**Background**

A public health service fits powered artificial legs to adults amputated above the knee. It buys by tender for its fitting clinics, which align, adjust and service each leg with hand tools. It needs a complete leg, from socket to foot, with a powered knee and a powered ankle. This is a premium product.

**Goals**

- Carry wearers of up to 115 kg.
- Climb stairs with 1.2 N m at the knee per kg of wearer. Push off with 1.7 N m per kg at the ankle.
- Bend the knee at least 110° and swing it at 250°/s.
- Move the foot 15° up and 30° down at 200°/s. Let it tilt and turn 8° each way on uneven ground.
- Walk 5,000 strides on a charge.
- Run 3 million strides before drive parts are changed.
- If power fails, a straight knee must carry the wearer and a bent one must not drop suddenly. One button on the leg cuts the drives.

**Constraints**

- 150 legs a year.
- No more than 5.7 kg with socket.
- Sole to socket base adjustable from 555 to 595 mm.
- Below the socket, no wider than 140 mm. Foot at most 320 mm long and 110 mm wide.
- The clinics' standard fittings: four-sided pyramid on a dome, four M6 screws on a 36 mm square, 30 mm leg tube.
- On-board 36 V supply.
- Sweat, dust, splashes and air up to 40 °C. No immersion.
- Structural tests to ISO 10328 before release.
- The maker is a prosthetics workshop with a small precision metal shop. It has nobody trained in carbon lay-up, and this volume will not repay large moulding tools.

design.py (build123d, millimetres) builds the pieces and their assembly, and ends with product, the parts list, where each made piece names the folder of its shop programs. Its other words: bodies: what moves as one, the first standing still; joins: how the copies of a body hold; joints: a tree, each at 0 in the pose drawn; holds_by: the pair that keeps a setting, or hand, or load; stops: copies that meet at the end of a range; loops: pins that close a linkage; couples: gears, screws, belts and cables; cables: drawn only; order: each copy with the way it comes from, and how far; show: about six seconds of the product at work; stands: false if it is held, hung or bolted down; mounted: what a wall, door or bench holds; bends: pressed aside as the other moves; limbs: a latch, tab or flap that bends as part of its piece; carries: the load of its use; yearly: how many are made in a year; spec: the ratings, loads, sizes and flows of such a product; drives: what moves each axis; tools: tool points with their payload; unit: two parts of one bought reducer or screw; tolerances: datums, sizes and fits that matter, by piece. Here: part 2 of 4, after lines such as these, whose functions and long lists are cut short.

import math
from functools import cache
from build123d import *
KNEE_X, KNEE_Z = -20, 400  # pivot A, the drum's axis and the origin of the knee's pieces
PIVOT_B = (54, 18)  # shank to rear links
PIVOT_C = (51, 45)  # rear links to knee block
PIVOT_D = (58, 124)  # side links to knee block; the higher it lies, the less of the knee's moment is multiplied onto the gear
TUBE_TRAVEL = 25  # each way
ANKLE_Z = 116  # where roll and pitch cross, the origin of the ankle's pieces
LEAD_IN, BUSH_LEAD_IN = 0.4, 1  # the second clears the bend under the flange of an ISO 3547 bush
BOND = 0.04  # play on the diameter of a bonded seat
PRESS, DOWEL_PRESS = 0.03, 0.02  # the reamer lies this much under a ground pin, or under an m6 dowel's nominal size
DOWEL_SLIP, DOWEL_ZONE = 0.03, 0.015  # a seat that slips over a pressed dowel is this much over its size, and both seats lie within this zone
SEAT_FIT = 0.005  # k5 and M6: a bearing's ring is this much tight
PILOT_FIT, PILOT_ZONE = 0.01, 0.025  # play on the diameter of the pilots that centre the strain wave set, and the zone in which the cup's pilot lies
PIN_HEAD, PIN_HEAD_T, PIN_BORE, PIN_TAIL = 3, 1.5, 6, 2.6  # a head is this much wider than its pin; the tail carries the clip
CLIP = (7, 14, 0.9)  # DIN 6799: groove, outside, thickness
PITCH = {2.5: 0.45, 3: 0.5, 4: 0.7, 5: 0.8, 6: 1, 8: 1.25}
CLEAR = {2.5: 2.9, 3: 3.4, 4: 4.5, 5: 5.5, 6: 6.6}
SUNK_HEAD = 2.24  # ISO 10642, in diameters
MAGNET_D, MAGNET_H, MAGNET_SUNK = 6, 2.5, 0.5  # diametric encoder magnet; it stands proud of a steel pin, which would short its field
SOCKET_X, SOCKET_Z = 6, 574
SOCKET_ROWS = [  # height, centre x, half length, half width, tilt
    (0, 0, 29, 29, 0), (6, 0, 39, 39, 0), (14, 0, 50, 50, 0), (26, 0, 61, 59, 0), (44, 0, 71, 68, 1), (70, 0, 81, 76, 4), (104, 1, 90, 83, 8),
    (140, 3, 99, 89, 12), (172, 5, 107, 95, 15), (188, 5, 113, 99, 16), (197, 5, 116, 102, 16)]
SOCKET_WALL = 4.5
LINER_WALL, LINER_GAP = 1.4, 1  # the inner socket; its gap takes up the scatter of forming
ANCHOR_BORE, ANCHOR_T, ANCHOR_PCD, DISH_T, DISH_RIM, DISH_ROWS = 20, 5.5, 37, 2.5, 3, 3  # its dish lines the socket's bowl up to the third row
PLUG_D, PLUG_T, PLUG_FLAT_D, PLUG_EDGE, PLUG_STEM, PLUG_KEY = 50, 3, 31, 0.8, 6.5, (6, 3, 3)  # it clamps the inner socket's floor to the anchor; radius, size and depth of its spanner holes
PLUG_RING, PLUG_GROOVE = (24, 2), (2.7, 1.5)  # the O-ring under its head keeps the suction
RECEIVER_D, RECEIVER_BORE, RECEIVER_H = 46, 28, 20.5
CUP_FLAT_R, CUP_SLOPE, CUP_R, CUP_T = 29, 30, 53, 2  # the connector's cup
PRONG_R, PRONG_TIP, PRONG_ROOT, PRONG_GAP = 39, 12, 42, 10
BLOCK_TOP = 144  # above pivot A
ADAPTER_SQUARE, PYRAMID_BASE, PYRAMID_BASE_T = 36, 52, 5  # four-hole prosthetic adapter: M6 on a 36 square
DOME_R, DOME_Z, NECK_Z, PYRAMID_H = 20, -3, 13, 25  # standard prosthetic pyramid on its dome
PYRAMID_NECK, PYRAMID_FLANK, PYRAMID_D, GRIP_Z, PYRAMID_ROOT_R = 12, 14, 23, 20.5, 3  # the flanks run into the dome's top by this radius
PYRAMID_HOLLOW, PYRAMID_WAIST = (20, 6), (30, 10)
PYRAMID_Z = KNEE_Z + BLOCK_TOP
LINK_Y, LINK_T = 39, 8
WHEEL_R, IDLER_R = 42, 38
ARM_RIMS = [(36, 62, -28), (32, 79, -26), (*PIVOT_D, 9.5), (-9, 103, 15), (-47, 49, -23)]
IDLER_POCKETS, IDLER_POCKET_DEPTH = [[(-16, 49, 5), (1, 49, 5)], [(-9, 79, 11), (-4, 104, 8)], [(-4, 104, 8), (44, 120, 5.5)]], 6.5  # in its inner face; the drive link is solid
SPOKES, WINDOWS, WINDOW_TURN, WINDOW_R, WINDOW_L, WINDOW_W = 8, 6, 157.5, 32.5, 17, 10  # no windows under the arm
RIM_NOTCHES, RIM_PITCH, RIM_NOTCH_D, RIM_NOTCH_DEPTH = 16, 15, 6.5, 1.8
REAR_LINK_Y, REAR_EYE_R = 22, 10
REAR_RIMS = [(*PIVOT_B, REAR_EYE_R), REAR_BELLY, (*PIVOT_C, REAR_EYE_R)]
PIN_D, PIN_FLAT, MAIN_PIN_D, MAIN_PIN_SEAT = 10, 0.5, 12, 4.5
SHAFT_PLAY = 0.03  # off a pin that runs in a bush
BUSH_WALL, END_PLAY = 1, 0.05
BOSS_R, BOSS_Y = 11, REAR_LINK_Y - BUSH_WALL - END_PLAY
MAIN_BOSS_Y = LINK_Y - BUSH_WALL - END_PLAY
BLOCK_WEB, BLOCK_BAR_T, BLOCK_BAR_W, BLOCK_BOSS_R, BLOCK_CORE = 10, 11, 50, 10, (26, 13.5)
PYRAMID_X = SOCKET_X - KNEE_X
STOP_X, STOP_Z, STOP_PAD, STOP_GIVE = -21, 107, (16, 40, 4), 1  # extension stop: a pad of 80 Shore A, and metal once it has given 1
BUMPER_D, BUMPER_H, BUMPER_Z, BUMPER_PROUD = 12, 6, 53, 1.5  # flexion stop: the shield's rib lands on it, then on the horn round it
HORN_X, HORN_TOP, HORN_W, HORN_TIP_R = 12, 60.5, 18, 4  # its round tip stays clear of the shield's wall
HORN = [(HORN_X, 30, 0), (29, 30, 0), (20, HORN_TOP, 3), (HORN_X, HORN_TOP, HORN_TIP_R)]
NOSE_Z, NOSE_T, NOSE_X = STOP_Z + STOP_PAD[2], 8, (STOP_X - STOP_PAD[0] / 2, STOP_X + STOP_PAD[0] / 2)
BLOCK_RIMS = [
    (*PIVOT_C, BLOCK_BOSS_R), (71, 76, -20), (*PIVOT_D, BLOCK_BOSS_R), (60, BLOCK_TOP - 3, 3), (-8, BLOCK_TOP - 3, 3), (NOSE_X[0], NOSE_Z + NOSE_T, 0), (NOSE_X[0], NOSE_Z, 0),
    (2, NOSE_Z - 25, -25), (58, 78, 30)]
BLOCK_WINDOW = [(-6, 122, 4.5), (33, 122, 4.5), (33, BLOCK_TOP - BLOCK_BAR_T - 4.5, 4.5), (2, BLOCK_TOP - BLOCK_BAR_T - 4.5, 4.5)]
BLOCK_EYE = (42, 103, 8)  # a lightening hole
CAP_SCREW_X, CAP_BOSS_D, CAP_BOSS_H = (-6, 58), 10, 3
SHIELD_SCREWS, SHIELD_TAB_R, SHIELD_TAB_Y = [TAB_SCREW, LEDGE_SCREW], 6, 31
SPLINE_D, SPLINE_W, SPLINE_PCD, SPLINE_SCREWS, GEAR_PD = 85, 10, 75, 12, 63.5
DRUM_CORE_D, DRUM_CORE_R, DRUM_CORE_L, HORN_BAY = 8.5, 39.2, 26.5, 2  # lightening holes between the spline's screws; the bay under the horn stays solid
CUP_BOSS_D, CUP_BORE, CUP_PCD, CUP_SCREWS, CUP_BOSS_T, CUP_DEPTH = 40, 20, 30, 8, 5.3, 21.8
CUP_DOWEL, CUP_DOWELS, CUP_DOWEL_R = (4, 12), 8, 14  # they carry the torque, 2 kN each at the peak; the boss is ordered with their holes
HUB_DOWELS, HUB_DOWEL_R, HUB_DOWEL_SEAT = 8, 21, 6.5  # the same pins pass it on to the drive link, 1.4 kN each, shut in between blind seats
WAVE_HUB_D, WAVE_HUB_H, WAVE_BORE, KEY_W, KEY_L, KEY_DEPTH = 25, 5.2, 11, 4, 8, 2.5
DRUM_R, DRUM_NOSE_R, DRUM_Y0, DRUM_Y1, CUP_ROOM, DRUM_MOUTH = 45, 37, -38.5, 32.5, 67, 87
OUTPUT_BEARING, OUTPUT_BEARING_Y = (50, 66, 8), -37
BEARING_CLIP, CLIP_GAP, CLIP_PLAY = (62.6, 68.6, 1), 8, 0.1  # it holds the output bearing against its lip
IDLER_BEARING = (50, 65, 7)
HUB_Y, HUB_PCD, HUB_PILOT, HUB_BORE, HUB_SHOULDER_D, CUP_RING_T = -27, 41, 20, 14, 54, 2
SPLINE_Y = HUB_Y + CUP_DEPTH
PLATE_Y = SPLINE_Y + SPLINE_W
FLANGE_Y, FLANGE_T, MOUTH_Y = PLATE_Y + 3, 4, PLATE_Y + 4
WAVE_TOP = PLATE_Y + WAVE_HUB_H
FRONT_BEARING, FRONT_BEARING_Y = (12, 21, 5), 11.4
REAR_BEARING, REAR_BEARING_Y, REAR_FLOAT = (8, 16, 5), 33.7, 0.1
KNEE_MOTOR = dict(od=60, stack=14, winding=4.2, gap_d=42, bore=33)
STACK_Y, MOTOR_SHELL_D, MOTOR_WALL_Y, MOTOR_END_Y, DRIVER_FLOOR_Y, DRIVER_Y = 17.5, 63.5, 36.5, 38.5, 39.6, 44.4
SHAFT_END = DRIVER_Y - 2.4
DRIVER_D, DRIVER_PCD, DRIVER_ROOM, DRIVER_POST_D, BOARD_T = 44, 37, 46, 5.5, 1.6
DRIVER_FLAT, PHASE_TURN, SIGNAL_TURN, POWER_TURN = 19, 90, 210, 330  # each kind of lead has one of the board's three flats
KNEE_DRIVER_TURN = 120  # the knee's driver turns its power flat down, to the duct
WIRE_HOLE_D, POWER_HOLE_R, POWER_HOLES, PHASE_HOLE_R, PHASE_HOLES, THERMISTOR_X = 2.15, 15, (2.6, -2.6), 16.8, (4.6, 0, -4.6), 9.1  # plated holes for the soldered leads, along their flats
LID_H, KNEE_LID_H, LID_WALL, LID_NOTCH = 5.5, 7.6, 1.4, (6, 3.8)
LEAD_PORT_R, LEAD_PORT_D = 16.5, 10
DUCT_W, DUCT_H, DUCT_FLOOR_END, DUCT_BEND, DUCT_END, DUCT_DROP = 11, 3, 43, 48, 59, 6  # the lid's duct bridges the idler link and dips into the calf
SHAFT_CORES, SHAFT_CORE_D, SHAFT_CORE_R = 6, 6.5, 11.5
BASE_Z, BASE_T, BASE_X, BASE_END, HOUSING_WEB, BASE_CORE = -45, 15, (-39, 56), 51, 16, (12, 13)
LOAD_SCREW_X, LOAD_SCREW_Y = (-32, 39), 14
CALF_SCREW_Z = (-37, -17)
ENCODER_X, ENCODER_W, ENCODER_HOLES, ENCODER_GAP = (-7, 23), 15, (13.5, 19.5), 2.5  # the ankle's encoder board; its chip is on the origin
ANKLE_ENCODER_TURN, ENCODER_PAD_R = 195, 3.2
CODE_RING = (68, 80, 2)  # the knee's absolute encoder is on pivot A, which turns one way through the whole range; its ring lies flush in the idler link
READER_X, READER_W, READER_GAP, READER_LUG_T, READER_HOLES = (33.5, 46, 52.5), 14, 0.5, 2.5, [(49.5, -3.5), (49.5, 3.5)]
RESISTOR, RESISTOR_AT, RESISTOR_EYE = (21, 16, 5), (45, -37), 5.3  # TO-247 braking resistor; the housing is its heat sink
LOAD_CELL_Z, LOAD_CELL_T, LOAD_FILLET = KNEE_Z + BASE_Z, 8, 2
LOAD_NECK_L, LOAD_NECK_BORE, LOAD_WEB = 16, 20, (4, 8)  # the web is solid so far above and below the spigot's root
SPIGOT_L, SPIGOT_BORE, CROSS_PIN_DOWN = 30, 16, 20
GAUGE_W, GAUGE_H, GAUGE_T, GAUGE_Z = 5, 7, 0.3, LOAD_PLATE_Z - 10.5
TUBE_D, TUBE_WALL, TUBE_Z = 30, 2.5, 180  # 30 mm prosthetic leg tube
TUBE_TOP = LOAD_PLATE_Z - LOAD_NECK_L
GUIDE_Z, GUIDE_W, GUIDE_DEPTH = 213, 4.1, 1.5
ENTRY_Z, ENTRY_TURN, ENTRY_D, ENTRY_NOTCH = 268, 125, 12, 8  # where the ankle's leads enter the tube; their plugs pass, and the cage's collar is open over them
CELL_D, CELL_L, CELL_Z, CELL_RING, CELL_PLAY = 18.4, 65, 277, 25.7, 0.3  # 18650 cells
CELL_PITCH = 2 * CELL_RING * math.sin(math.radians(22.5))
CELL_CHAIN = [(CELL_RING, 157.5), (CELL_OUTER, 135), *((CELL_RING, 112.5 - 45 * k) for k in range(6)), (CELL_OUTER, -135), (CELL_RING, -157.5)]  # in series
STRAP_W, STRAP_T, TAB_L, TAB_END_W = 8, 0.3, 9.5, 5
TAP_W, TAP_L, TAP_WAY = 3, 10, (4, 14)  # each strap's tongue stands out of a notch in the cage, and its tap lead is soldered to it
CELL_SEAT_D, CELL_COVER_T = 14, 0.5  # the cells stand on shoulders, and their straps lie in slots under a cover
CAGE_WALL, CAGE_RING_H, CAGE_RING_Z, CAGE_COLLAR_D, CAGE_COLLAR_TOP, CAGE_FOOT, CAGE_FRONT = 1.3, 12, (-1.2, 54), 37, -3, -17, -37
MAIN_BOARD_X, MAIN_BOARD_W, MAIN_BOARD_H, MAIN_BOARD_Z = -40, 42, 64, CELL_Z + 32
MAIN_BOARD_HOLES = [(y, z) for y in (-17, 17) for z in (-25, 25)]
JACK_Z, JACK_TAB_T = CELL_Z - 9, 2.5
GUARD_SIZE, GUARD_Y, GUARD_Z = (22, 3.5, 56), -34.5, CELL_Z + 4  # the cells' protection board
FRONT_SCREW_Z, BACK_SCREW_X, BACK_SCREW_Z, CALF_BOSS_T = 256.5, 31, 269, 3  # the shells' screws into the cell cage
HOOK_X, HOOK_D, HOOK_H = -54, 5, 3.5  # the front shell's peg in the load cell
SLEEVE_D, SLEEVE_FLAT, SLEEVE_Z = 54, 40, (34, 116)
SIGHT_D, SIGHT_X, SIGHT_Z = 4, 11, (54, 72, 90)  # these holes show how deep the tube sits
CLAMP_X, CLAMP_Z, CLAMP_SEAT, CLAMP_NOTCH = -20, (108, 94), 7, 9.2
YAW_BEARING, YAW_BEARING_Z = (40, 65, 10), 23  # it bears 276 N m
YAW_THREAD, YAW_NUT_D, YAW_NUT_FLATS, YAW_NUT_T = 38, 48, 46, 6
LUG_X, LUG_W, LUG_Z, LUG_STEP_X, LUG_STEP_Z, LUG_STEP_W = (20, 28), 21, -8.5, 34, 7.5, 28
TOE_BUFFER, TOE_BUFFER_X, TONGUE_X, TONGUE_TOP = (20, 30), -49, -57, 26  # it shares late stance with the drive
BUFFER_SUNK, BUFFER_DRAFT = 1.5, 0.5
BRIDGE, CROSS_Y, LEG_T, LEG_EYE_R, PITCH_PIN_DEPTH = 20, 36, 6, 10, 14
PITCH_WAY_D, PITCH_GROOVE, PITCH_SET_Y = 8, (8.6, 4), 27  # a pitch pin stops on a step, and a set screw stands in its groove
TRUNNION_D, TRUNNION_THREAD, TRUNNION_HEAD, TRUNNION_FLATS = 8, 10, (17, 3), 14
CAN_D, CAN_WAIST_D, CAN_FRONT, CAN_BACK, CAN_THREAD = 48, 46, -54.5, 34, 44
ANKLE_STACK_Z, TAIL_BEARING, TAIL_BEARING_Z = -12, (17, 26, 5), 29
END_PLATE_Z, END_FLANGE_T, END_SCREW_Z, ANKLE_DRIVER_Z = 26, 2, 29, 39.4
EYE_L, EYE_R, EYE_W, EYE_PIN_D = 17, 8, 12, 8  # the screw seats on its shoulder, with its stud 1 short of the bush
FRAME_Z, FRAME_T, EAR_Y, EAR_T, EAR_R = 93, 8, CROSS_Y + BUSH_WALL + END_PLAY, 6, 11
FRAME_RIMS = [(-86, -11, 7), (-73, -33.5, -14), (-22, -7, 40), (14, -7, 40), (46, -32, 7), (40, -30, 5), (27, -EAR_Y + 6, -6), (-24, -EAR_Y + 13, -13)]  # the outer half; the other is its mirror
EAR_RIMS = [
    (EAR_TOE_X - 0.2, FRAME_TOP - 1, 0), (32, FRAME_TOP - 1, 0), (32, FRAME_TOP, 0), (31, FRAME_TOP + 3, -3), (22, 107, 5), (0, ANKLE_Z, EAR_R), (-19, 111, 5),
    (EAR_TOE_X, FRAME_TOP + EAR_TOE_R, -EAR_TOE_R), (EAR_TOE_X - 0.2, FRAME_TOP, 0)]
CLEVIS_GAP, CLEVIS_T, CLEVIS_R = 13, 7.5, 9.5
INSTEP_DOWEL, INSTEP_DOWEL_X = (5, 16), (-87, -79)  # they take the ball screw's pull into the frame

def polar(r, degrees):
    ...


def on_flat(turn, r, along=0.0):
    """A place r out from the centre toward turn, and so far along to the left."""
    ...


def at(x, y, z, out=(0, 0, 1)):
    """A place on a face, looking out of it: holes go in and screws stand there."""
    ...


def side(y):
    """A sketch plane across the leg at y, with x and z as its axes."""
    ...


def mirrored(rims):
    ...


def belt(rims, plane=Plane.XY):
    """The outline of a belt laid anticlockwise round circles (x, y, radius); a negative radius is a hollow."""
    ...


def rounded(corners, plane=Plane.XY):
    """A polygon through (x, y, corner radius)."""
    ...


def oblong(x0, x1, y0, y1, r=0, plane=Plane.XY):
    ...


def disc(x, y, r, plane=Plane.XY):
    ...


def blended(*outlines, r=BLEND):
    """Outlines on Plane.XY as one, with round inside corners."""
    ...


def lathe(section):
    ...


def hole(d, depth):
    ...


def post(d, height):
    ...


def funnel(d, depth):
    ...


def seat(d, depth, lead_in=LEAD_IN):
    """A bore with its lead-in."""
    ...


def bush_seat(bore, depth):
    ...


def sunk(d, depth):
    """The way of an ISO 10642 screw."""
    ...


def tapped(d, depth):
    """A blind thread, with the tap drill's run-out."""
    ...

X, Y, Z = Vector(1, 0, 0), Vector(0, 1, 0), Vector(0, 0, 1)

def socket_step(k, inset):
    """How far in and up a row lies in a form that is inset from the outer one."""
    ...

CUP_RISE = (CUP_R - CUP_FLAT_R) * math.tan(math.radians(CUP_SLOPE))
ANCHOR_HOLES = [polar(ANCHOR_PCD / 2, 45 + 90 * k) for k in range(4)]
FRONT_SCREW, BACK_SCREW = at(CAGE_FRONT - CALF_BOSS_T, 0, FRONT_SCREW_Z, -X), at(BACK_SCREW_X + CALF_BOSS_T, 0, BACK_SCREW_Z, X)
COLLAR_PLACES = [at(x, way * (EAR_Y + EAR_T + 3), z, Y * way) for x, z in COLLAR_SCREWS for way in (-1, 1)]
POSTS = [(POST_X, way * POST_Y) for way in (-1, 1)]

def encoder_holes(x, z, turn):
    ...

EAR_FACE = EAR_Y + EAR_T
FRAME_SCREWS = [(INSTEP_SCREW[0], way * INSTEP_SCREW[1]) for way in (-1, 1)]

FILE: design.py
def make_foot_frame():
    top, pad = FRAME_Z + FRAME_T, encoder_holes(0, ANKLE_Z, ANKLE_ENCODER_TURN)
    with BuildPart() as frame:
        extrude(belt(FRAME_RIMS + mirrored(FRAME_RIMS), Plane.XY.offset(FRAME_Z)), FRAME_T, dir=Z)
        for way in (-1, 1):  # the ears
            extrude(belt(EAR_RIMS, side(way * EAR_Y)), EAR_T, dir=Y * way)
            with Locations(at(0, way * EAR_Y, ANKLE_Z, -Y * way)):
                bush_seat(PIN_D, EAR_T)
        extrude(belt([(*place, ENCODER_PAD_R) for place in pad], side(EAR_FACE)), ENCODER_GAP, dir=Y)
        with Locations(*(at(x, EAR_FACE + ENCODER_GAP, z, Y) for x, z in pad)):
            hole(2.5, EAR_T + ENCODER_GAP)
        with Locations(*(place * Pos(0, 0, -3) for place in COLLAR_PLACES)):
            hole(3, EAR_T)
        for places, d in ((POSTS, 5), (FRAME_SCREWS, 6)):
            with Locations(*((x, y, top) for x, y in places)):
                sunk(d, FRAME_T)
        with Locations((TOE_BUFFER_X, 0, top)):
            hole(TOE_BUFFER[0] + 0.1, BUFFER_SUNK)
        with Locations(*((x, 0, top) for x in INSTEP_DOWEL_X)):
            seat(INSTEP_DOWEL[0] - DOWEL_PRESS, FRAME_T)
    return frame.part


# ================================================================ socket fittings
DOME_TOUCH = 15  # the radius at which the connector's cone lies on the dome
DOME_SLOPE = DOME_TOUCH / math.sqrt(DOME_R ** 2 - DOME_TOUCH ** 2)
DOME_TOUCH_Z = PYRAMID_Z + DOME_Z + DOME_TOUCH / DOME_SLOPE - SOCKET_Z
CUP_DROP = CUP_T / math.cos(math.radians(CUP_SLOPE))
CONNECTOR_SECTION = [
    (RECEIVER_BORE / 2, 0, LEAD_IN), (CUP_FLAT_R, 0), (CUP_R, CUP_RISE), (CUP_R, CUP_RISE - CUP_DROP),
    (RECEIVER_D / 2, (RECEIVER_D / 2 - CUP_FLAT_R) * math.tan(math.radians(CUP_SLOPE)) - CUP_DROP), (RECEIVER_D / 2, -RECEIVER_H, 1),
    (DOME_TOUCH + (DOME_TOUCH_Z + RECEIVER_H) / DOME_SLOPE, -RECEIVER_H), (RECEIVER_BORE / 2, DOME_TOUCH_Z + (DOME_TOUCH - RECEIVER_BORE / 2) * DOME_SLOPE)]
FLANK = math.tan(math.radians(PYRAMID_FLANK))
GRIP_SCREW_L = 16
GRIP_SCREWS = [Rot(0, 0, 90 * k) * at(PYRAMID_NECK / 2 + (GRIP_Z - NECK_Z) * FLANK, 0, PYRAMID_Z + GRIP_Z - SOCKET_Z, (1, 0, -FLANK)) * Pos(0, 0, GRIP_SCREW_L) for k in range(4)]
ADAPTER_HOLES = [(x * ADAPTER_SQUARE / 2, y * ADAPTER_SQUARE / 2) for x in (-1, 1) for y in (-1, 1)]


def make_socket_connector():
    prongs = [rim for k in range(4) for rim in ((*polar(PRONG_R, 90 * k), PRONG_TIP), (*polar(PRONG_ROOT, 90 * k + 45), -PRONG_GAP))]
    with BuildPart() as connector:
        revolve(lathe(CONNECTOR_SECTION), Axis.Z)
        extrude(belt(prongs), 30, both=True, mode=Mode.INTERSECT)
        with Locations(*(place * Pos(0, 0, 2) for place in GRIP_SCREWS)):
            hole(8, GRIP_SCREW_L)
        with Locations(*ANCHOR_HOLES):
            tapped(5, 13.5)
    return connector.part


def bowl(rise=0.0):
    """The section of the socket's bowl, from the socket's inner floor."""
    steps = {k: socket_step(k, SOCKET_WALL + 0.1) for k in range(1, DISH_ROWS)}
    return [(SOCKET_ROWS[k][2] - inward, SOCKET_ROWS[k][0] + up - SOCKET_WALL + rise) for k, (inward, up) in steps.items()]


ANCHOR_SECTION = [(ANCHOR_BORE / 2, 0), (CUP_FLAT_R - 2, 0), *bowl(), *bowl(DISH_RIM)[::-1], (CUP_FLAT_R + 3, ANCHOR_T), (ANCHOR_BORE / 2, ANCHOR_T)]


def make_socket_anchor():
    with BuildPart() as anchor:
        revolve(lathe(ANCHOR_SECTION), Axis.Z)
        with Locations(*((x, y, ANCHOR_T) for x, y in ANCHOR_HOLES)):
            sunk(5, ANCHOR_T)
    return anchor.part


PLUG_SECTION = [
    (0, -PLUG_STEM), (ANCHOR_BORE / 2, -PLUG_STEM, 0.6), (ANCHOR_BORE / 2, -LINER_WALL), (ANCHOR_BORE / 2 - 0.8, -LINER_WALL), (ANCHOR_BORE / 2 - 0.8, 0), (PLUG_D / 2, 0), (PLUG_D / 2, PLUG_EDGE),
    (PLUG_FLAT_D / 2, PLUG_T), (0, PLUG_T)]
PLUG_RING_R, PLUG_KEY_HOLES = sum(PLUG_RING) / 2, [(way * PLUG_KEY[0], 0, PLUG_T) for way in (-1, 1)]


def make_socket_plug():  # the leg hangs on the inner socket by its head
    wide, deep = PLUG_GROOVE
    with BuildPart() as plug:
        revolve(lathe(PLUG_SECTION), Axis.Z)
        revolve(oblong(PLUG_RING_R - wide / 2, PLUG_RING_R + wide / 2, 0, deep, 0, Plane.XZ), Axis.Z, mode=Mode.SUBTRACT)
        with Locations(*PLUG_KEY_HOLES):
            hole(*PLUG_KEY[1:])
    return plug.part


def make_pyramid():
    half = PYRAMID_BASE / 2
    flank = [(PYRAMID_NECK / 2, NECK_Z, PYRAMID_ROOT_R), (PYRAMID_D, NECK_Z, 0), (PYRAMID_D, PYRAMID_H, 0), (PYRAMID_NECK / 2 + (PYRAMID_H - NECK_Z) * FLANK, PYRAMID_H, 0)]
    with BuildPart() as pyramid:
        with Locations((0, 0, DOME_Z)):
            Sphere(DOME_R)
        split(bisect_by=Plane.XY.offset(PYRAMID_BASE_T))
        split(bisect_by=Plane.XY.offset(NECK_Z), keep=Keep.BOTTOM)
        extrude(oblong(-half, half, -half, half, 7), PYRAMID_BASE_T, dir=Z)
        with Locations((0, 0, PYRAMID_BASE_T)):
            with PolarLocations(PYRAMID_WAIST[0], 4):
                hole(2 * PYRAMID_WAIST[1], PYRAMID_BASE_T)
        with Locations((0, 0, NECK_Z)):
            post(PYRAMID_D, PYRAMID_H - NECK_Z)
        for k in range(4):
            extrude(Rot(0, 0, 90 * k) * rounded(flank, Plane.XZ), PYRAMID_D, both=True, mode=Mode.SUBTRACT)
        with Locations(*((x, y, PYRAMID_BASE_T) for x, y in ADAPTER_HOLES)):
            sunk(6, PYRAMID_BASE_T)
            with Locations((0, 0, 1.2)):  # the countersink runs out in the dome's foot
                funnel(SUNK_HEAD * 6 + 2.4, 1.2)
                Cylinder(SUNK_HEAD * 3 + 1.2, NECK_Z, align=(Align.CENTER, Align.CENTER, Align.MIN), mode=Mode.SUBTRACT)
        with Locations(at(0, 0, 0, -Z)):
            hole(*PYRAMID_HOLLOW)
    return pyramid.part


# ================================================================ knee linkage
def make_knee_block():  # all but its curved leg lies under the cap
    half = PYRAMID_BASE / 2
    with BuildPart() as block:
        extrude(belt(BLOCK_RIMS, Plane.XZ), BLOCK_WEB / 2, both=True)
        for window in (belt(BLOCK_WINDOW, Plane.XZ), disc(*BLOCK_EYE, Plane.XZ)):
            extrude(window, BLOCK_WEB, both=True, mode=Mode.SUBTRACT)
        bar = oblong(PYRAMID_X - half, PIVOT_D[0] - 3, BLOCK_TOP - BLOCK_BAR_T, BLOCK_TOP, 1)  # it runs into the main boss, which the drive link loads at one end
        extrude(Plane.XZ * blended(bar, disc(*PIVOT_D, BLOCK_BOSS_R)), BLOCK_BAR_W / 2, both=True)
        extrude(oblong(*NOSE_X, NOSE_Z, NOSE_Z + NOSE_T, 0, Plane.XZ), BLOCK_BAR_W / 2, both=True)
        for (x, z), reach, pin in ((PIVOT_C, BOSS_Y, PIN_D), (PIVOT_D, MAIN_BOSS_Y, MAIN_PIN_D)):
            extrude(disc(x, z, BLOCK_BOSS_R, Plane.XZ), reach, both=True)
            with Locations(at(x, reach, z, Y), at(x, -reach, z, -Y)):
                bush_seat(pin, reach)
        with Locations(*((PYRAMID_X + x, y, BLOCK_TOP) for x, y in ADAPTER_HOLES)):
            hole(6, BLOCK_BAR_T + 2)
        with Locations((PYRAMID_X, 0, BLOCK_TOP)):
            hole(*BLOCK_CORE)
        with Locations(*((x, 0, BLOCK_TOP) for x in CAP_SCREW_X)):
            tapped(4, 8.5)
    return block.part


HUB_HOLES = [polar(HUB_PCD / 2, 360 * k / SPOKES) for k in range(SPOKES)]
RIM_HOLES = [polar(WHEEL_R - RIM_NOTCH_DEPTH + RIM_NOTCH_D / 2, WINDOW_TURN + k * RIM_PITCH) for k in range(RIM_NOTCHES)]
HUB_DOWEL_HOLES = [polar(HUB_DOWEL_R, 360 * (k + 0.5) / HUB_DOWELS) for k in range(HUB_DOWELS)]


def side_link(hub_r, way):
    """What both side links share. They lie flat on their inner faces; way is the side that the outer face looks to."""
    with BuildPart() as link:
        extrude(belt([(0, 0, hub_r), *ARM_RIMS]), LINK_T, dir=Z * way)
        with Locations(at(*PIVOT_D, 0, -Z * way)):
            seat(MAIN_PIN_D, MAIN_PIN_SEAT)
            hole(CLEAR[5], LINK_T)
        with Locations(*(at(x, z, 0, -Z * way) for x, z in SHIELD_SCREWS)):
            hole(CLEAR[4], LINK_T)
    return link.part


def make_drive_link():  # at the gear's peak, under a wearer of 115 kg, its arm sees 160 MPa at most, one way
    with BuildPart() as link:
        add(side_link(WHEEL_R, 1))
        with BuildSketch() as windows:
            with PolarLocations(WINDOW_R, WINDOWS, WINDOW_TURN, 360 * WINDOWS / SPOKES):
                SlotOverall(WINDOW_L, WINDOW_W, rotation=90)
            with Locations(*RIM_HOLES):
                Circle(RIM_NOTCH_D / 2)
        extrude(windows.sketch, LINK_T, mode=Mode.SUBTRACT)
        with Locations(at(0, 0, 0, -Z)):
            seat(HUB_PILOT, LINK_T)
        with Locations(*(at(x, y, 0, -Z) for x, y in HUB_DOWEL_HOLES)):
            seat(CUP_DOWEL[0] + DOWEL_SLIP, HUB_DOWEL_SEAT)
        with Locations(*((x, y, LINK_T) for x, y in HUB_HOLES)):
            sunk(5, LINK_T)
    return link.part


CODE_GROOVE = ((CODE_RING[0] - BOND) / 2, CODE_RING[1] / 2 + 0.5)


def make_idler_link():
    _, outer, wide = IDLER_BEARING
    with BuildPart() as link:
        add(side_link(IDLER_R, -1))
        for rims in IDLER_POCKETS:
            extrude(belt(rims), IDLER_POCKET_DEPTH, dir=-Z, mode=Mode.SUBTRACT)
        seat(outer + BOND, wide)
        hole(outer - 4, LINK_T)
        revolve(oblong(*CODE_GROOVE, -CODE_RING[2], 0, 0, Plane.XZ), Axis.Z, mode=Mode.SUBTRACT)  # the encoder ring's seat
    return link.part


REAR_SET_SCREWS = [at(x + REAR_EYE_R, z, LINK_T / 2, X) for x, z in (PIVOT_B, PIVOT_C)]


def make_rear_link():
    with BuildPart() as link:
        extrude(belt(REAR_RIMS), LINK_T, dir=Z)
        with Locations((*PIVOT_B, LINK_T), (*PIVOT_C, LINK_T)):
            seat(PIN_D, LINK_T)
        with Locations(*(place * Pos(0, 0, 2) for place in REAR_SET_SCREWS)):
            hole(4, REAR_EYE_R)
    return link.part


def pin_section(d, length, magnet=False):
    well = [(MAGNET_D / 2 + BOND / 2, length), (MAGNET_D / 2 + BOND / 2, length - MAGNET_SUNK), (0, length - MAGNET_SUNK)]
    return [(0, 0), (d / 2, 0, 0.6), (d / 2, length, LEAD_IN), *(well if magnet else [(0, length)])]


def headed_section(d, grip):
    """A pin with its head under z = 0, and a clip's groove beyond what it passes through."""
    r, head, (groove, _, clip), end = (d - SHAFT_PLAY) / 2, (d + PIN_HEAD) / 2, CLIP, grip + PIN_TAIL
    return [(0, -PIN_HEAD_T), (head, -PIN_HEAD_T), (head, 0), (r, 0), (r, grip), (groove / 2, grip), (groove / 2, grip + clip + 0.1), (r, grip + clip + 0.1), (r, end, LEAD_IN), (0, end)]


LINK_SPAN, MAIN_PIN_L, MAGNET_PROUD = 2 * (REAR_LINK_Y + LINK_T), 2 * (LINK_Y + MAIN_PIN_SEAT), MAGNET_H - MAGNET_SUNK
ROLL_PIN_L, TRUNNION_PIN_L, EYE_PIN_L = 2 * LUG_X[1], 12, CLEVIS_GAP + 2 * CLEVIS_T
LINK_PIN_SECTION = pin_section(PIN_D - SHAFT_PLAY, LINK_SPAN)
MAIN_PIN_SECTION = pin_section(MAIN_PIN_D - SHAFT_PLAY, MAIN_PIN_L)
PITCH_PIN_SECTION = pin_section(PIN_D - SHAFT_PLAY, EAR_FACE - CROSS_Y + PITCH_PIN_DEPTH - MAGNET_PROUD, magnet=True)
PITCH_GROOVE_Z = [PITCH_SET_Y - CROSS_Y + PITCH_PIN_DEPTH + way * PITCH_GROOVE[1] / 2 for way in (-1, 1)]
ROLL_PIN_SECTION = headed_section(PIN_D, ROLL_PIN_L)
TRUNNION_STEP, TRUNNION_RELIEF = LEG_T - END_PLAY, (TRUNNION_THREAD - 1.4, 1.5)
TRUNNION_PIN_SECTION = [
    (0, -TRUNNION_HEAD[1]), (TRUNNION_HEAD[0] / 2, -TRUNNION_HEAD[1]), (TRUNNION_HEAD[0] / 2, 0), (TRUNNION_RELIEF[0] / 2, 0), (TRUNNION_RELIEF[0] / 2, TRUNNION_RELIEF[1]),
    (TRUNNION_THREAD / 2, TRUNNION_RELIEF[1]), (TRUNNION_THREAD / 2, TRUNNION_STEP, LEAD_IN), ((TRUNNION_D - SHAFT_PLAY) / 2, TRUNNION_STEP),
    ((TRUNNION_D - SHAFT_PLAY) / 2, TRUNNION_PIN_L, LEAD_IN), (0, TRUNNION_PIN_L)]
EYE_PIN_SECTION = headed_section(EYE_PIN_D, EYE_PIN_L)


def make_link_pin():
    with BuildPart() as pin:
        revolve(lathe(LINK_PIN_SECTION), Axis.Z)
        with Locations((0, 0, LINK_SPAN)):
            hole(PIN_BORE, LINK_SPAN)
        with Locations(*((PIN_D / 2 - PIN_FLAT, 0, z) for z in (LINK_T / 2, LINK_SPAN - LINK_T / 2))):  # flats for the set screws
            Box(2, PIN_D, 5, align=(Align.MIN, Align.CENTER, Align.CENTER), mode=Mode.SUBTRACT)
    return pin.part


def make_main_pin():
    with BuildPart() as pin:
        revolve(lathe(MAIN_PIN_SECTION), Axis.Z)
        with Locations(at(0, 0, MAIN_PIN_L), at(0, 0, 0, -Z)):
            hole(5, 10.5)
            hole(5 - PITCH[5], MAIN_PIN_L)
    return pin.part


def make_pitch_pin():
    with BuildPart() as pin:
        revolve(lathe(PITCH_PIN_SECTION), Axis.Z)
        revolve(oblong(PITCH_GROOVE[0] / 2, PIN_D, *PITCH_GROOVE_Z, 0, Plane.XZ), Axis.Z, mode=Mode.SUBTRACT)
    return pin.part


def make_roll_pin():
    with BuildPart() as pin:
        revolve(lathe(ROLL_PIN_SECTION), Axis.Z)
    return pin.part


def make_trunnion_pin():  # screwed home in the cross's leg, so that its head takes the overhang
    with BuildPart() as pin:
        revolve(lathe(TRUNNION_PIN_SECTION), Axis.Z)
        Box(TRUNNION_FLATS, 2 * TRUNNION_FLATS, 3 * TRUNNION_PIN_L, mode=Mode.INTERSECT)  # spanner flats
    return pin.part


def make_eye_pin():
    with BuildPart() as pin:
        revolve(lathe(EYE_PIN_SECTION), Axis.Z)
    return pin.part


def make_bumper():
    with BuildPart() as bumper:
        post(BUMPER_D, BUMPER_H)
    return bumper.part


def make_extension_pad():
    with BuildPart() as pad:
        Box(*STOP_PAD, align=(Align.CENTER, Align.CENTER, Align.MIN))
    return pad.part


# ================================================================ knee drive; its round pieces have z along the leg's y, and y down
SPLINE_HOLES = [polar(SPLINE_PCD / 2, 360 * k / SPLINE_SCREWS) for k in range(SPLINE_SCREWS)]
DRUM_CORES = [at(x, MOUTH_Y, z, Y) for x, z in (polar(DRUM_CORE_R, 360 * (k + 0.5) / SPLINE_SCREWS) for k in range(SPLINE_SCREWS) if k != HORN_BAY)]
CUP_HOLES = [polar(CUP_PCD / 2, 360 * (k + 0.5) / CUP_SCREWS) for k in range(CUP_SCREWS)]
CUP_DOWEL_HOLES = [polar(CUP_DOWEL_R, 360 * k / CUP_DOWELS) for k in range(CUP_DOWELS)]
DRIVER_TURNS = (-90, 30, 150)
DRIVER_HOLES = [polar(DRIVER_PCD / 2, turn) for turn in DRIVER_TURNS]
POWER_PADS, PHASE_PADS = [on_flat(POWER_TURN, POWER_HOLE_R, along) for along in POWER_HOLES], [on_flat(PHASE_TURN, PHASE_HOLE_R, along) for along in PHASE_HOLES]
LOAD_SCREWS = [(x, way * LOAD_SCREW_Y) for x in LOAD_SCREW_X for way in (-1, 1)]
LEAD_PORT = polar(LEAD_PORT_R, PHASE_TURN + KNEE_DRIVER_TURN)
RESISTOR_PLACE = Location(side(-BOSS_Y)) * Pos(*RESISTOR_AT)

def make_knee_housing():
    drum, boss = disc(0, 0, DRUM_R), disc(*PIVOT_B, BOSS_R)
    base = oblong(BASE_X[0], BASE_END, BASE_Z, BASE_Z + BASE_T, 2)
    web = oblong(0, BASE_X[1], BASE_Z, PIVOT_B[1])
    (reader_x, low), (_, high) = READER_HOLES
    shelf, bracket = (oblong(CUP_ROOM / 2, reader_x + ENCODER_PAD_R, low - ENCODER_PAD_R, top + ENCODER_PAD_R, ENCODER_PAD_R) for top in (high, PIVOT_B[1]))
    _, bearing, wide = OUTPUT_BEARING
    with BuildPart() as housing:
        extrude(Plane.XZ * blended(drum, boss, base, web), HOUSING_WEB / 2, both=True)
        extrude(Plane.XZ * blended(drum, rounded(HORN)), HORN_W / 2, both=True)
        extrude(Plane.XZ * blended(drum, boss, base, bracket), BOSS_Y, both=True)
        extrude(Plane.XZ * blended(drum, shelf), DRUM_Y1, dir=Y)
        extrude(disc(0, 0, DRUM_NOSE_R, Plane.XZ), -DRUM_Y0, dir=-Y)
        with Locations(at(0, DRUM_Y1, 0, Y)):  # the bores
            seat(DRUM_MOUTH, DRUM_Y1 - MOUTH_Y)
            hole(CUP_ROOM, DRUM_Y1 - OUTPUT_BEARING_Y - wide)
            hole(bearing - 4, DRUM_Y1 - DRUM_Y0)
        with Locations(at(0, MOUTH_Y, 0, Y)):
            seat(SPLINE_D, MOUTH_Y - SPLINE_Y)
        with Locations(at(0, OUTPUT_BEARING_Y + wide, 0, Y)):
            seat(bearing - SEAT_FIT, wide)
        with Locations(at(0, OUTPUT_BEARING_Y + wide, 0, -Y)):
            hole(BEARING_CLIP[1], BEARING_CLIP[2] + CLIP_PLAY)
        with Locations(*(at(x, SPLINE_Y, z, Y) for x, z in SPLINE_HOLES)):
            tapped(4, 9.5)
        with Locations(*DRUM_CORES):
            hole(DRUM_CORE_D, DRUM_CORE_L)
        with Locations(at(PIVOT_B[0], BOSS_Y, PIVOT_B[1], Y), at(PIVOT_B[0], -BOSS_Y, PIVOT_B[1], -Y)):
            bush_seat(PIN_D, BOSS_Y)
        with Locations(*(at(x, DRUM_Y1, z, Y) for x, z in READER_HOLES)):
            tapped(2.5, 6.5)
        with Locations(*(at(x, y, BASE_Z, -Z) for x, y in LOAD_SCREWS)):
            tapped(5, 9.5)
        with Locations(at(LOAD_SCREW_X[1], 0, BASE_Z, -Z)):
            hole(*BASE_CORE)
        with Locations(*(at(BASE_X[1], 0, z, X) for z in CALF_SCREW_Z)):
            tapped(4, 8.5)
        with Locations(at(HORN_X - BUMPER_PROUD, 0, BUMPER_Z, -X)):
            hole(BUMPER_D + 0.1, BUMPER_H)
        with Locations(RESISTOR_PLACE):
            tapped(3, 6)
    return housing.part


OUTPUT_SEAT_R = (OUTPUT_BEARING[0] + SEAT_FIT) / 2
HUB_SECTION = [
    (0, -LINK_Y - LINK_T), (HUB_PILOT / 2 - 0.01, -LINK_Y - LINK_T, 0.8), (HUB_PILOT / 2 - 0.01, -LINK_Y), (OUTPUT_SEAT_R, -LINK_Y, 0.5),
    (OUTPUT_SEAT_R, OUTPUT_BEARING_Y + OUTPUT_BEARING[2]), (HUB_SHOULDER_D / 2, OUTPUT_BEARING_Y + OUTPUT_BEARING[2]), (HUB_SHOULDER_D / 2, HUB_Y - 0.6),
    (CUP_BOSS_D / 2, HUB_Y - 0.6), (CUP_BOSS_D / 2, HUB_Y), ((CUP_BORE - PILOT_FIT) / 2, HUB_Y), ((CUP_BORE - PILOT_FIT) / 2, HUB_Y + 4, 0.5), (HUB_BORE / 2, HUB_Y + 4), (HUB_BORE / 2, -LINK_Y - 4), (0, -LINK_Y - 4)]


def make_output_hub():
    with BuildPart() as hub:
        revolve(lathe(HUB_SECTION), Axis.Z)
        for places, d in ((CUP_HOLES, 4), (HUB_HOLES, 5)):
            with Locations(*((x, y, HUB_Y) for x, y in places)):
                hole(d, HUB_Y + LINK_Y)
        with Locations(*((x, y, HUB_Y) for x, y in CUP_DOWEL_HOLES)):
            seat(CUP_DOWEL[0] - DOWEL_PRESS, CUP_DOWEL[1] - CUP_BOSS_T + 1)
        with Locations(*(at(x, y, -LINK_Y, -Z) for x, y in HUB_DOWEL_HOLES)):
            seat(CUP_DOWEL[0] - DOWEL_PRESS, HUB_DOWEL_SEAT)
    return hub.part


HUB_SPACER_T = LINK_Y + OUTPUT_BEARING_Y - END_PLAY
HUB_SPACER_SECTION = [(OUTPUT_BEARING[0] / 2 + 0.05, 0), (HUB_SHOULDER_D / 2, 0), (HUB_SHOULDER_D / 2, HUB_SPACER_T), (OUTPUT_BEARING[0] / 2 + 0.05, HUB_SPACER_T)]


def make_hub_spacer():  # between the drive link and the output bearing's inner ring
    with BuildPart() as spacer:
        revolve(lathe(HUB_SPACER_SECTION), Axis.Z)
    return spacer.part


def make_cup_ring():
    with BuildPart() as ring:
        post(CUP_BOSS_D, CUP_RING_T)
        with Locations((0, 0, CUP_RING_T)):
            hole(CUP_BORE, CUP_RING_T)
            with Locations(*CUP_HOLES):
                hole(CLEAR[4], CUP_RING_T)
    return ring.part


FRONT_BEARING_END, PLATE_SPIGOT_R = FRONT_BEARING_Y + FRONT_BEARING[2], (KNEE_MOTOR["od"] + BOND - PILOT_FIT) / 2
PLATE_SECTION = [
    (33, PLATE_Y), ((SPLINE_D - PILOT_FIT) / 2, PLATE_Y, LEAD_IN), ((SPLINE_D - PILOT_FIT) / 2, FLANGE_Y), (PLATE_SPIGOT_R, FLANGE_Y), (PLATE_SPIGOT_R, FLANGE_Y + 1.2, 0.3),
    (16.5, FLANGE_Y + 1.2), (16.5, FRONT_BEARING_Y + 1), (13, FRONT_BEARING_Y + 1), (13, FRONT_BEARING_END), ((FRONT_BEARING[1] - SEAT_FIT) / 2, FRONT_BEARING_END, LEAD_IN),
    ((FRONT_BEARING[1] - SEAT_FIT) / 2, FRONT_BEARING_Y), (9.2, FRONT_BEARING_Y), (9.2, WAVE_TOP + 0.4), (14, WAVE_TOP + 0.4), (14, PLATE_Y + 1.7), (33, PLATE_Y + 1.7)]


def make_bearing_plate():
    with BuildPart() as plate:
        revolve(lathe(PLATE_SECTION), Axis.Z)
        with Locations(*((x, y, FLANGE_Y) for x, y in SPLINE_HOLES)):
            hole(CLEAR[4], FLANGE_Y - PLATE_Y)
    return plate.part


STACK_END, HUB_END = STACK_Y + KNEE_MOTOR["stack"], LINK_Y + IDLER_BEARING[2]
REAR_BEARING_END, REAR_BOSS_D, MOTOR_ROOM = REAR_BEARING_Y + REAR_BEARING[2] + REAR_FLOAT, 20, 57.6
MOTOR_HOUSING_SECTION = [  # as turned; the wall is then milled back round the bearing's boss, and the floor between the board's posts
    (KNEE_MOTOR["od"] / 2 + BOND / 2, FLANGE_Y, LEAD_IN), (SPLINE_D / 2 - 0.05, FLANGE_Y, LEAD_IN), (SPLINE_D / 2 - 0.05, FLANGE_Y + FLANGE_T), (MOTOR_SHELL_D / 2, FLANGE_Y + FLANGE_T),
    (MOTOR_SHELL_D / 2, MOTOR_END_Y, 0.5), (HUB_SHOULDER_D / 2, MOTOR_END_Y), (HUB_SHOULDER_D / 2, LINK_Y), (IDLER_BEARING[0] / 2 - BOND / 2, LINK_Y), (IDLER_BEARING[0] / 2 - BOND / 2, HUB_END, 0.5),
    (DRIVER_ROOM / 2, HUB_END), (DRIVER_ROOM / 2, DRIVER_Y), (6.5, DRIVER_Y), (6.5, REAR_BEARING_END), (REAR_BEARING[1] / 2 + BOND / 2, REAR_BEARING_END), (REAR_BEARING[1] / 2 + BOND / 2, REAR_BEARING_Y, 0.3),
    (MOTOR_ROOM / 2, REAR_BEARING_Y), (MOTOR_ROOM / 2, STACK_END), (KNEE_MOTOR["od"] / 2 + BOND / 2, STACK_END)]


def make_motor_housing():
    floor = [rim for turn in DRIVER_TURNS for rim in (
        (*polar(DRIVER_PCD / 2, turn), -DRIVER_POST_D / 2), (*polar(19, turn + 21), 3.5), (*polar(4, turn + 60), 18.6), (*polar(19, turn + 99), 3.5))]
    with BuildPart() as housing:
        revolve(lathe(MOTOR_HOUSING_SECTION), Axis.Z)
        revolve(oblong(REAR_BOSS_D / 2, MOTOR_ROOM / 2, REAR_BEARING_Y, MOTOR_WALL_Y, 0, Plane.XZ), Axis.Z, mode=Mode.SUBTRACT)
        extrude(belt(floor, Plane.XY.offset(DRIVER_Y)), DRIVER_Y - DRIVER_FLOOR_Y, dir=-Z, mode=Mode.SUBTRACT)
        with Locations(*((x, y, FLANGE_Y + FLANGE_T) for x, y in SPLINE_HOLES)):
            hole(CLEAR[4], FLANGE_T)
        with Locations(*((x, y, DRIVER_Y) for x, y in DRIVER_HOLES)):
            hole(2.5, DRIVER_Y - MOTOR_WALL_Y)
        with Locations((*LEAD_PORT, DRIVER_Y)):
            hole(LEAD_PORT_D, DRIVER_Y - MOTOR_WALL_Y)
    return housing.part


KNEE_ROTOR_END, KEY_Y = STACK_END + 1, (SPLINE_Y + PLATE_Y) / 2 + 0.5
FRONT_SEAT_R, REAR_SEAT_R, TAIL_SEAT_R = ((bearing[0] + SEAT_FIT) / 2 for bearing in (FRONT_BEARING, REAR_BEARING, TAIL_BEARING))
MOTOR_SHAFT_SECTION = [
    (0, SPLINE_Y + 0.2), ((WAVE_BORE - PILOT_FIT) / 2, SPLINE_Y + 0.2, 0.5), ((WAVE_BORE - PILOT_FIT) / 2, WAVE_TOP), (FRONT_SEAT_R, WAVE_TOP), (FRONT_SEAT_R, FRONT_BEARING_END),
    (7.2, FRONT_BEARING_END), (7.2, FRONT_BEARING_END + 0.6), (KNEE_MOTOR["bore"] / 2 - BOND / 2, FRONT_BEARING_END + 0.6, 0.5), (KNEE_MOTOR["bore"] / 2 - BOND / 2, KNEE_ROTOR_END),
    (KNEE_MOTOR["bore"] / 2 + 1, KNEE_ROTOR_END), (KNEE_MOTOR["bore"] / 2 + 1, REAR_BEARING_Y - 0.5), (5.2, REAR_BEARING_Y - 0.5), (5.2, REAR_BEARING_Y), (REAR_SEAT_R, REAR_BEARING_Y),
    (REAR_SEAT_R, SHAFT_END, 0.3), (MAGNET_D / 2 + BOND / 2, SHAFT_END), (MAGNET_D / 2 + BOND / 2, SHAFT_END - MAGNET_H), (0, SHAFT_END - MAGNET_H)]


def key_slot():
    with BuildSketch(side(WAVE_BORE / 2 - KEY_DEPTH)) as slot:
        with Locations((0, KEY_Y)):
            SlotOverall(KEY_L, KEY_W, rotation=90)
    return slot.sketch


def make_motor_shaft():
    with BuildPart() as shaft:
        revolve(lathe(MOTOR_SHAFT_SECTION), Axis.Z)
        extrude(key_slot(), KEY_W, dir=Y, mode=Mode.SUBTRACT)  # DIN 6885 keyway
        with Locations(at(0, 0, SPLINE_Y + 0.2, -Z)):
            tapped(4, 10)
        with Locations((0, 0, REAR_BEARING_Y)):
            with PolarLocations(SHAFT_CORE_R, SHAFT_CORES):
                hole(SHAFT_CORE_D, REAR_BEARING_Y - FRONT_BEARING_END)
    return shaft.part


LID_SEAT = 3  # where a lid's screws bear, above the board


def driver_lid(d, rim, top):
    """A lid that stands on a driver board's three screw places."""
    with BuildPart() as lid:
        with Locations((0, 0, rim)):
            post(d, top - rim)
        fillet(lid.edges().sort_by(Axis.Z)[-1], 2.5)
        with Locations((0, 0, top - LID_WALL)):
            hole(d - 2 * LID_WALL, top - rim)
        with Locations(*DRIVER_HOLES):
            post(DRIVER_POST_D - 0.5, top - 1)
            with Locations((0, 0, LID_SEAT - 1)):
                post(7, top - LID_SEAT)
            with Locations((0, 0, top)):
                hole(5, top - LID_SEAT)
                hole(CLEAR[2.5], top)
    return lid.part


DUCT_ROOF = KNEE_LID_H - LID_WALL
DUCT_FLOOR = DUCT_ROOF - DUCT_H


def make_knee_lid():  # the leads leave by its duct, whose floor stands still between them and the idler link
    def outline(start, end, floor, roof):
        return rounded([(start, floor, 0), (DUCT_FLOOR_END, floor, 0), (DUCT_FLOOR_END, -1, 0), (end, -1, 0), (end, roof - DUCT_DROP, 0), (DUCT_BEND, roof, 8), (start, roof, 0)], Plane.YZ)

    room = IDLER_BEARING[0] / 2 - LID_WALL
    with BuildPart() as lid:
        add(driver_lid(IDLER_BEARING[0], HUB_END - DRIVER_Y - BOARD_T + 0.1, KNEE_LID_H))
        extrude(outline(room - 2, DUCT_END, DUCT_FLOOR - LID_WALL, KNEE_LID_H), DUCT_W / 2 + LID_WALL, both=True)
        extrude(outline(room - 3, DUCT_END, DUCT_FLOOR, DUCT_ROOF), DUCT_W / 2, both=True, mode=Mode.SUBTRACT)
    return lid.part


def make_actuator_cover():
    rim = CAN_BACK + END_FLANGE_T - ANKLE_DRIVER_Z - BOARD_T + 0.1
    with BuildPart() as cover:
        add(driver_lid(CAN_D, rim, LID_H))
        for turn in (SIGNAL_TURN, POWER_TURN):  # notches that hold the leads down on the end plate
            extrude(Rot(0, 0, turn) * oblong(-LID_NOTCH[0] / 2, LID_NOTCH[0] / 2, rim - 2, rim + LID_NOTCH[1], 1.5, Plane.YZ), CAN_D, mode=Mode.SUBTRACT)
    return cover.part


def make_driver_board():
    with BuildPart() as board:
        post(DRIVER_D, BOARD_T)
        with Locations(*((x, y, BOARD_T) for x, y in DRIVER_HOLES)):
            hole(2.7, BOARD_T)
        with Locations(*((x, y, BOARD_T) for x, y in POWER_PADS + PHASE_PADS)):
            hole(WIRE_HOLE_D, BOARD_T)
        with PolarLocations(DRIVER_FLAT, 3, PHASE_TURN):
            Box(DRIVER_D, DRIVER_D, 3 * BOARD_T, align=(Align.MIN, Align.CENTER, Align.CENTER), mode=Mode.SUBTRACT)
    return board.part


def make_encoder_board():
    with BuildPart() as board:
        extrude(oblong(*ENCODER_X, -ENCODER_W / 2, ENCODER_W / 2, 2), BOARD_T, dir=Z)
        with Locations(*((x, 0, BOARD_T) for x in ENCODER_HOLES)):
            hole(2.7, BOARD_T)
    return board.part


def make_main_board():
    with BuildPart() as board:
        extrude(oblong(-MAIN_BOARD_W / 2, MAIN_BOARD_W / 2, -MAIN_BOARD_H / 2, MAIN_BOARD_H / 2, 2), BOARD_T, dir=Z)
        with Locations(*((x, y, BOARD_T) for x, y in MAIN_BOARD_HOLES)):
            hole(2.7, BOARD_T)
    return board.part


# ================================================================ calf and tube
SPIGOT_D = TUBE_D - 2 * TUBE_WALL - 0.1
CAGE_SCREWS = [at(*polar(CAGE_COLLAR_D / 2, turn), ENTRY_Z, (*polar(1, turn), 0)) for turn in (60, -60)]
ENTRY = at(*polar(CAGE_COLLAR_D / 2 + 1, ENTRY_TURN), ENTRY_Z, (*polar(1, ENTRY_TURN), 0))
CELLS = [polar(*place) for place in CELL_CHAIN]
LOAD_ROOT = -LOAD_CELL_T - LOAD_NECK_L
LOAD_SECTION = [
    (0, 0, 0), (TUBE_D / 2 + 3, 0, 0), (TUBE_D / 2 + 3, -LOAD_CELL_T, 0), (TUBE_D / 2, -LOAD_CELL_T, LOAD_FILLET), (TUBE_D / 2, LOAD_ROOT, 0), (SPIGOT_D / 2, LOAD_ROOT, LOAD_FILLET),
    (SPIGOT_D / 2, LOAD_ROOT - SPIGOT_L + LEAD_IN, 0), (SPIGOT_D / 2 - LEAD_IN, LOAD_ROOT - SPIGOT_L, 0), (0, LOAD_ROOT - SPIGOT_L, 0)]


def make_load_cell():  # a hollow neck with a gauge in front and behind: their sum is the weight, their difference the moment
    with BuildPart() as cell:
        extrude(oblong(KNEE_X + BASE_X[0], KNEE_X + LOAD_SCREW_X[1] + 8, -BOSS_Y, BOSS_Y, 5), LOAD_CELL_T, dir=-Z)
        revolve(rounded(LOAD_SECTION, Plane.XZ), Axis.Z)
        hole(LOAD_NECK_BORE, -LOAD_ROOT - LOAD_WEB[0])
        with Locations(at(0, 0, LOAD_ROOT - SPIGOT_L, -Z)):
            hole(SPIGOT_BORE, SPIGOT_L - LOAD_WEB[1])
        with Locations(*(at(KNEE_X + x, y, -LOAD_CELL_T, -Z) for x, y in LOAD_SCREWS)):
            sunk(5, LOAD_CELL_T)
        with Locations(at(0, TUBE_D / 2, LOAD_ROOT - CROSS_PIN_DOWN, Y)):
            hole(4 - DOWEL_PRESS, TUBE_D)
        with Locations((HOOK_X, 0, 0)):
            hole(HOOK_D + 0.5, LOAD_CELL_T)
    return cell.part


TUBE_L = TUBE_TOP - TUBE_Z
TUBE_SECTION = [(TUBE_D / 2 - TUBE_WALL, 0, LEAD_IN), (TUBE_D / 2, 0, 0.8), (TUBE_D / 2, TUBE_L), (TUBE_D / 2 - TUBE_WALL, TUBE_L, LOAD_FILLET)]


def make_leg_tube():
    down = Pos(0, 0, -TUBE_Z)
    with BuildPart() as tube:
        revolve(lathe(TUBE_SECTION), Axis.Z)
        with BuildSketch(side(TUBE_D / 2 - GUIDE_DEPTH)) as groove:
            with Locations((0, GUIDE_Z - TUBE_Z)):
                SlotOverall(2 * TUBE_TRAVEL + GUIDE_W, GUIDE_W, rotation=90)
        extrude(groove.sketch, 3, dir=Y, mode=Mode.SUBTRACT)
        with Locations(at(0, TUBE_D / 2, TUBE_L - CROSS_PIN_DOWN, Y)):
            hole(4, TUBE_D)
        with Locations(down * ENTRY):
            hole(ENTRY_D, 12)
        with Locations(*(down * place for place in CAGE_SCREWS)):
            hole(2.5, 10)
    return tube.part


CAGE_TOP, CAGE_STEM_D = CAGE_RING_Z[1] + CAGE_RING_H, TUBE_D + CELL_PLAY + 2.2


def pack_outline():
    with BuildSketch() as outline:
        with Locations(*CELLS):
            Circle((CELL_D + CELL_PLAY) / 2 + CAGE_WALL)
        Circle(CELL_RING)
    return outline.sketch


def along_strap(k):
    """From one cell toward the next in the series; the pack's outside lies to the left."""
    (x, y), (u, v) = CELLS[k], CELLS[k + 1]
    return Pos(x, y) * Rot(0, 0, math.degrees(math.atan2(v - y, u - x)))


def tongue(wide, long, r=0):
    return oblong((CELL_PITCH - wide) / 2, (CELL_PITCH + wide) / 2, 0, long, r)


def make_cell_cage():
    down, bore, slot = Pos(0, 0, -CELL_Z), TUBE_D + CELL_PLAY, STRAP_W / 2 + 0.5
    with BuildSketch() as ring:
        add(pack_outline())
        add(oblong(CAGE_FRONT, -CELL_RING / 2, -MAIN_BOARD_W / 2, MAIN_BOARD_W / 2))
        add(oblong(-GUARD_SIZE[0] / 2, GUARD_SIZE[0] / 2, GUARD_Y, 0))
    with BuildPart() as cage:
        with Locations((0, 0, CAGE_FOOT)):
            post(CAGE_COLLAR_D, CAGE_COLLAR_TOP - CAGE_FOOT)
        notch = oblong(0, CAGE_COLLAR_D, -ENTRY_NOTCH / 2, ENTRY_NOTCH / 2, 0, Plane.XY.offset(ENTRY_Z - CELL_Z))
        extrude(Rot(0, 0, ENTRY_TURN) * notch, ENTRY_D, dir=Z, mode=Mode.SUBTRACT)
        with Locations((0, 0, CAGE_FOOT)):
            post(CAGE_STEM_D, CAGE_RING_Z[1] - CAGE_FOOT)
        for z in CAGE_RING_Z:
            extrude(Pos(0, 0, z) * ring.sketch, CAGE_RING_H, dir=Z)
        low = FRONT_SCREW_Z - CELL_Z - 5.5
        tab = [(-8, low, 6), (8, low, 6), (8, CAGE_RING_Z[0] + 6, 0), (-8, CAGE_RING_Z[0] + 6, 0)]
        extrude(rounded(tab, Plane.YZ.offset(CAGE_FRONT)), JACK_TAB_T, dir=X)
        for place, reach in ((FRONT_SCREW, 8), (BACK_SCREW, BACK_SCREW_X - bore / 2)):  # posts for the shells' screws
            with Locations(down * place * Pos(0, 0, -CALF_BOSS_T - reach)):
                post(7, reach)
                with Locations((0, 0, reach)):
                    hole(2.3, 8)
        with Locations(*((x, y, CAGE_TOP) for x, y in CELLS)):
            hole(CELL_D + CELL_PLAY, CAGE_TOP)
            hole(CELL_SEAT_D, CAGE_TOP - CAGE_RING_Z[0])
        for k, pair in enumerate(zip(CELLS, CELLS[1:])):
            z, depth = (CAGE_TOP, CAGE_TOP - CELL_L) if k % 2 else (0, -CAGE_RING_Z[0])
            extrude(belt([(x, y, slot) for x, y in pair], Plane.XY.offset(z)), depth, dir=-Z, mode=Mode.SUBTRACT)
            extrude(Pos(0, 0, z) * along_strap(k) * tongue(*TAP_WAY), depth, dir=-Z, mode=Mode.SUBTRACT)
        for x, y in (CELLS[0], CELLS[-1]):
            extrude(oblong(CAGE_FRONT, x, y - slot, y + slot, 0, Plane.XY.offset(CAGE_TOP)), CAGE_TOP - CELL_L, dir=-Z, mode=Mode.SUBTRACT)
        with Locations((0, 0, CAGE_TOP)):
            hole(bore, CAGE_TOP - CAGE_FOOT)
            Box(CAGE_STEM_D, GAUGE_W + 1, 2 * (GAUGE_H + 1), mode=Mode.SUBTRACT)  # room for the gauges
        for y, z in MAIN_BOARD_HOLES:
            with Locations(at(CAGE_FRONT, y, MAIN_BOARD_Z - CELL_Z + z, -X)):
                post(6, CAGE_FRONT - MAIN_BOARD_X)
                with Locations((0, 0, CAGE_FRONT - MAIN_BOARD_X)):
                    hole(1.7, 7)
        with Locations(at(CAGE_FRONT, 0, JACK_Z - CELL_Z, -X)):
            hole(8.2, JACK_TAB_T)
        with Locations(down * ENTRY):
            hole(ENTRY_D, 8)
        with Locations(*(down * place for place in CAGE_SCREWS)):
            hole(CLEAR[2.5], 5)
    return cage.part


def make_cell_strap():
    with BuildPart() as strap:
        extrude(belt([(0, 0, STRAP_W / 2), (CELL_PITCH, 0, STRAP_W / 2)]), STRAP_T, dir=Z)
        extrude(tongue(TAP_W, TAP_L, 1), STRAP_T, dir=Z)
    return strap.part


def make_pack_tab():
    with BuildPart() as tab:
        extrude(belt([(0, 0, STRAP_W / 2), (-TAB_L, 0, TAB_END_W / 2)]), STRAP_T, dir=Z)
    return tab.part


def make_cell_cover():  # two halves are sealed onto each end of the cage
    with BuildPart() as cover:
        extrude(pack_outline(), CELL_COVER_T, dir=Z)
        with Locations((0, 0, CELL_COVER_T)):
            hole(CAGE_STEM_D + CELL_PLAY, CELL_COVER_T)
        split(bisect_by=Plane.XZ)
    return cover.part


# ================================================================ ankle
YAW_TOP, YAW_NUT_Z, SLEEVE_BORE = YAW_BEARING_Z + YAW_BEARING[2], YAW_BEARING_Z - YAW_NUT_T, TUBE_D + 0.06
YAW_RELIEF = (YAW_BEARING_Z - 0.8, YAW_BEARING_Z + 0.8)
SLEEVE_SECTION = [
    (SLEEVE_BORE / 2, YAW_NUT_Z, 1), (YAW_THREAD / 2, YAW_NUT_Z, 0.6), (YAW_THREAD / 2, YAW_RELIEF[0]), *((YAW_THREAD / 2 - 0.8, z) for z in YAW_RELIEF),
    (YAW_BEARING[0] / 2, YAW_RELIEF[1], LEAD_IN), (YAW_BEARING[0] / 2, YAW_TOP), (YAW_NUT_D / 2, YAW_TOP), (YAW_NUT_D / 2, SLEEVE_Z[0]), (SLEEVE_D / 2, SLEEVE_Z[0], 0.5), (SLEEVE_D / 2, SLEEVE_Z[1], 1),
    (SLEEVE_BORE / 2, SLEEVE_Z[1], 0.8)]
CLAMP_SCREWS = [at(CLAMP_X, -CLAMP_SEAT, z, -Y) for z in CLAMP_Z]
GUIDE_SCREW = at(0, SLEEVE_FLAT / 2, GUIDE_Z - ANKLE_Z, Y)
SIGHT_HOLES = [at(SIGHT_X, -SLEEVE_FLAT / 2, z, -Y) for z in SIGHT_Z]
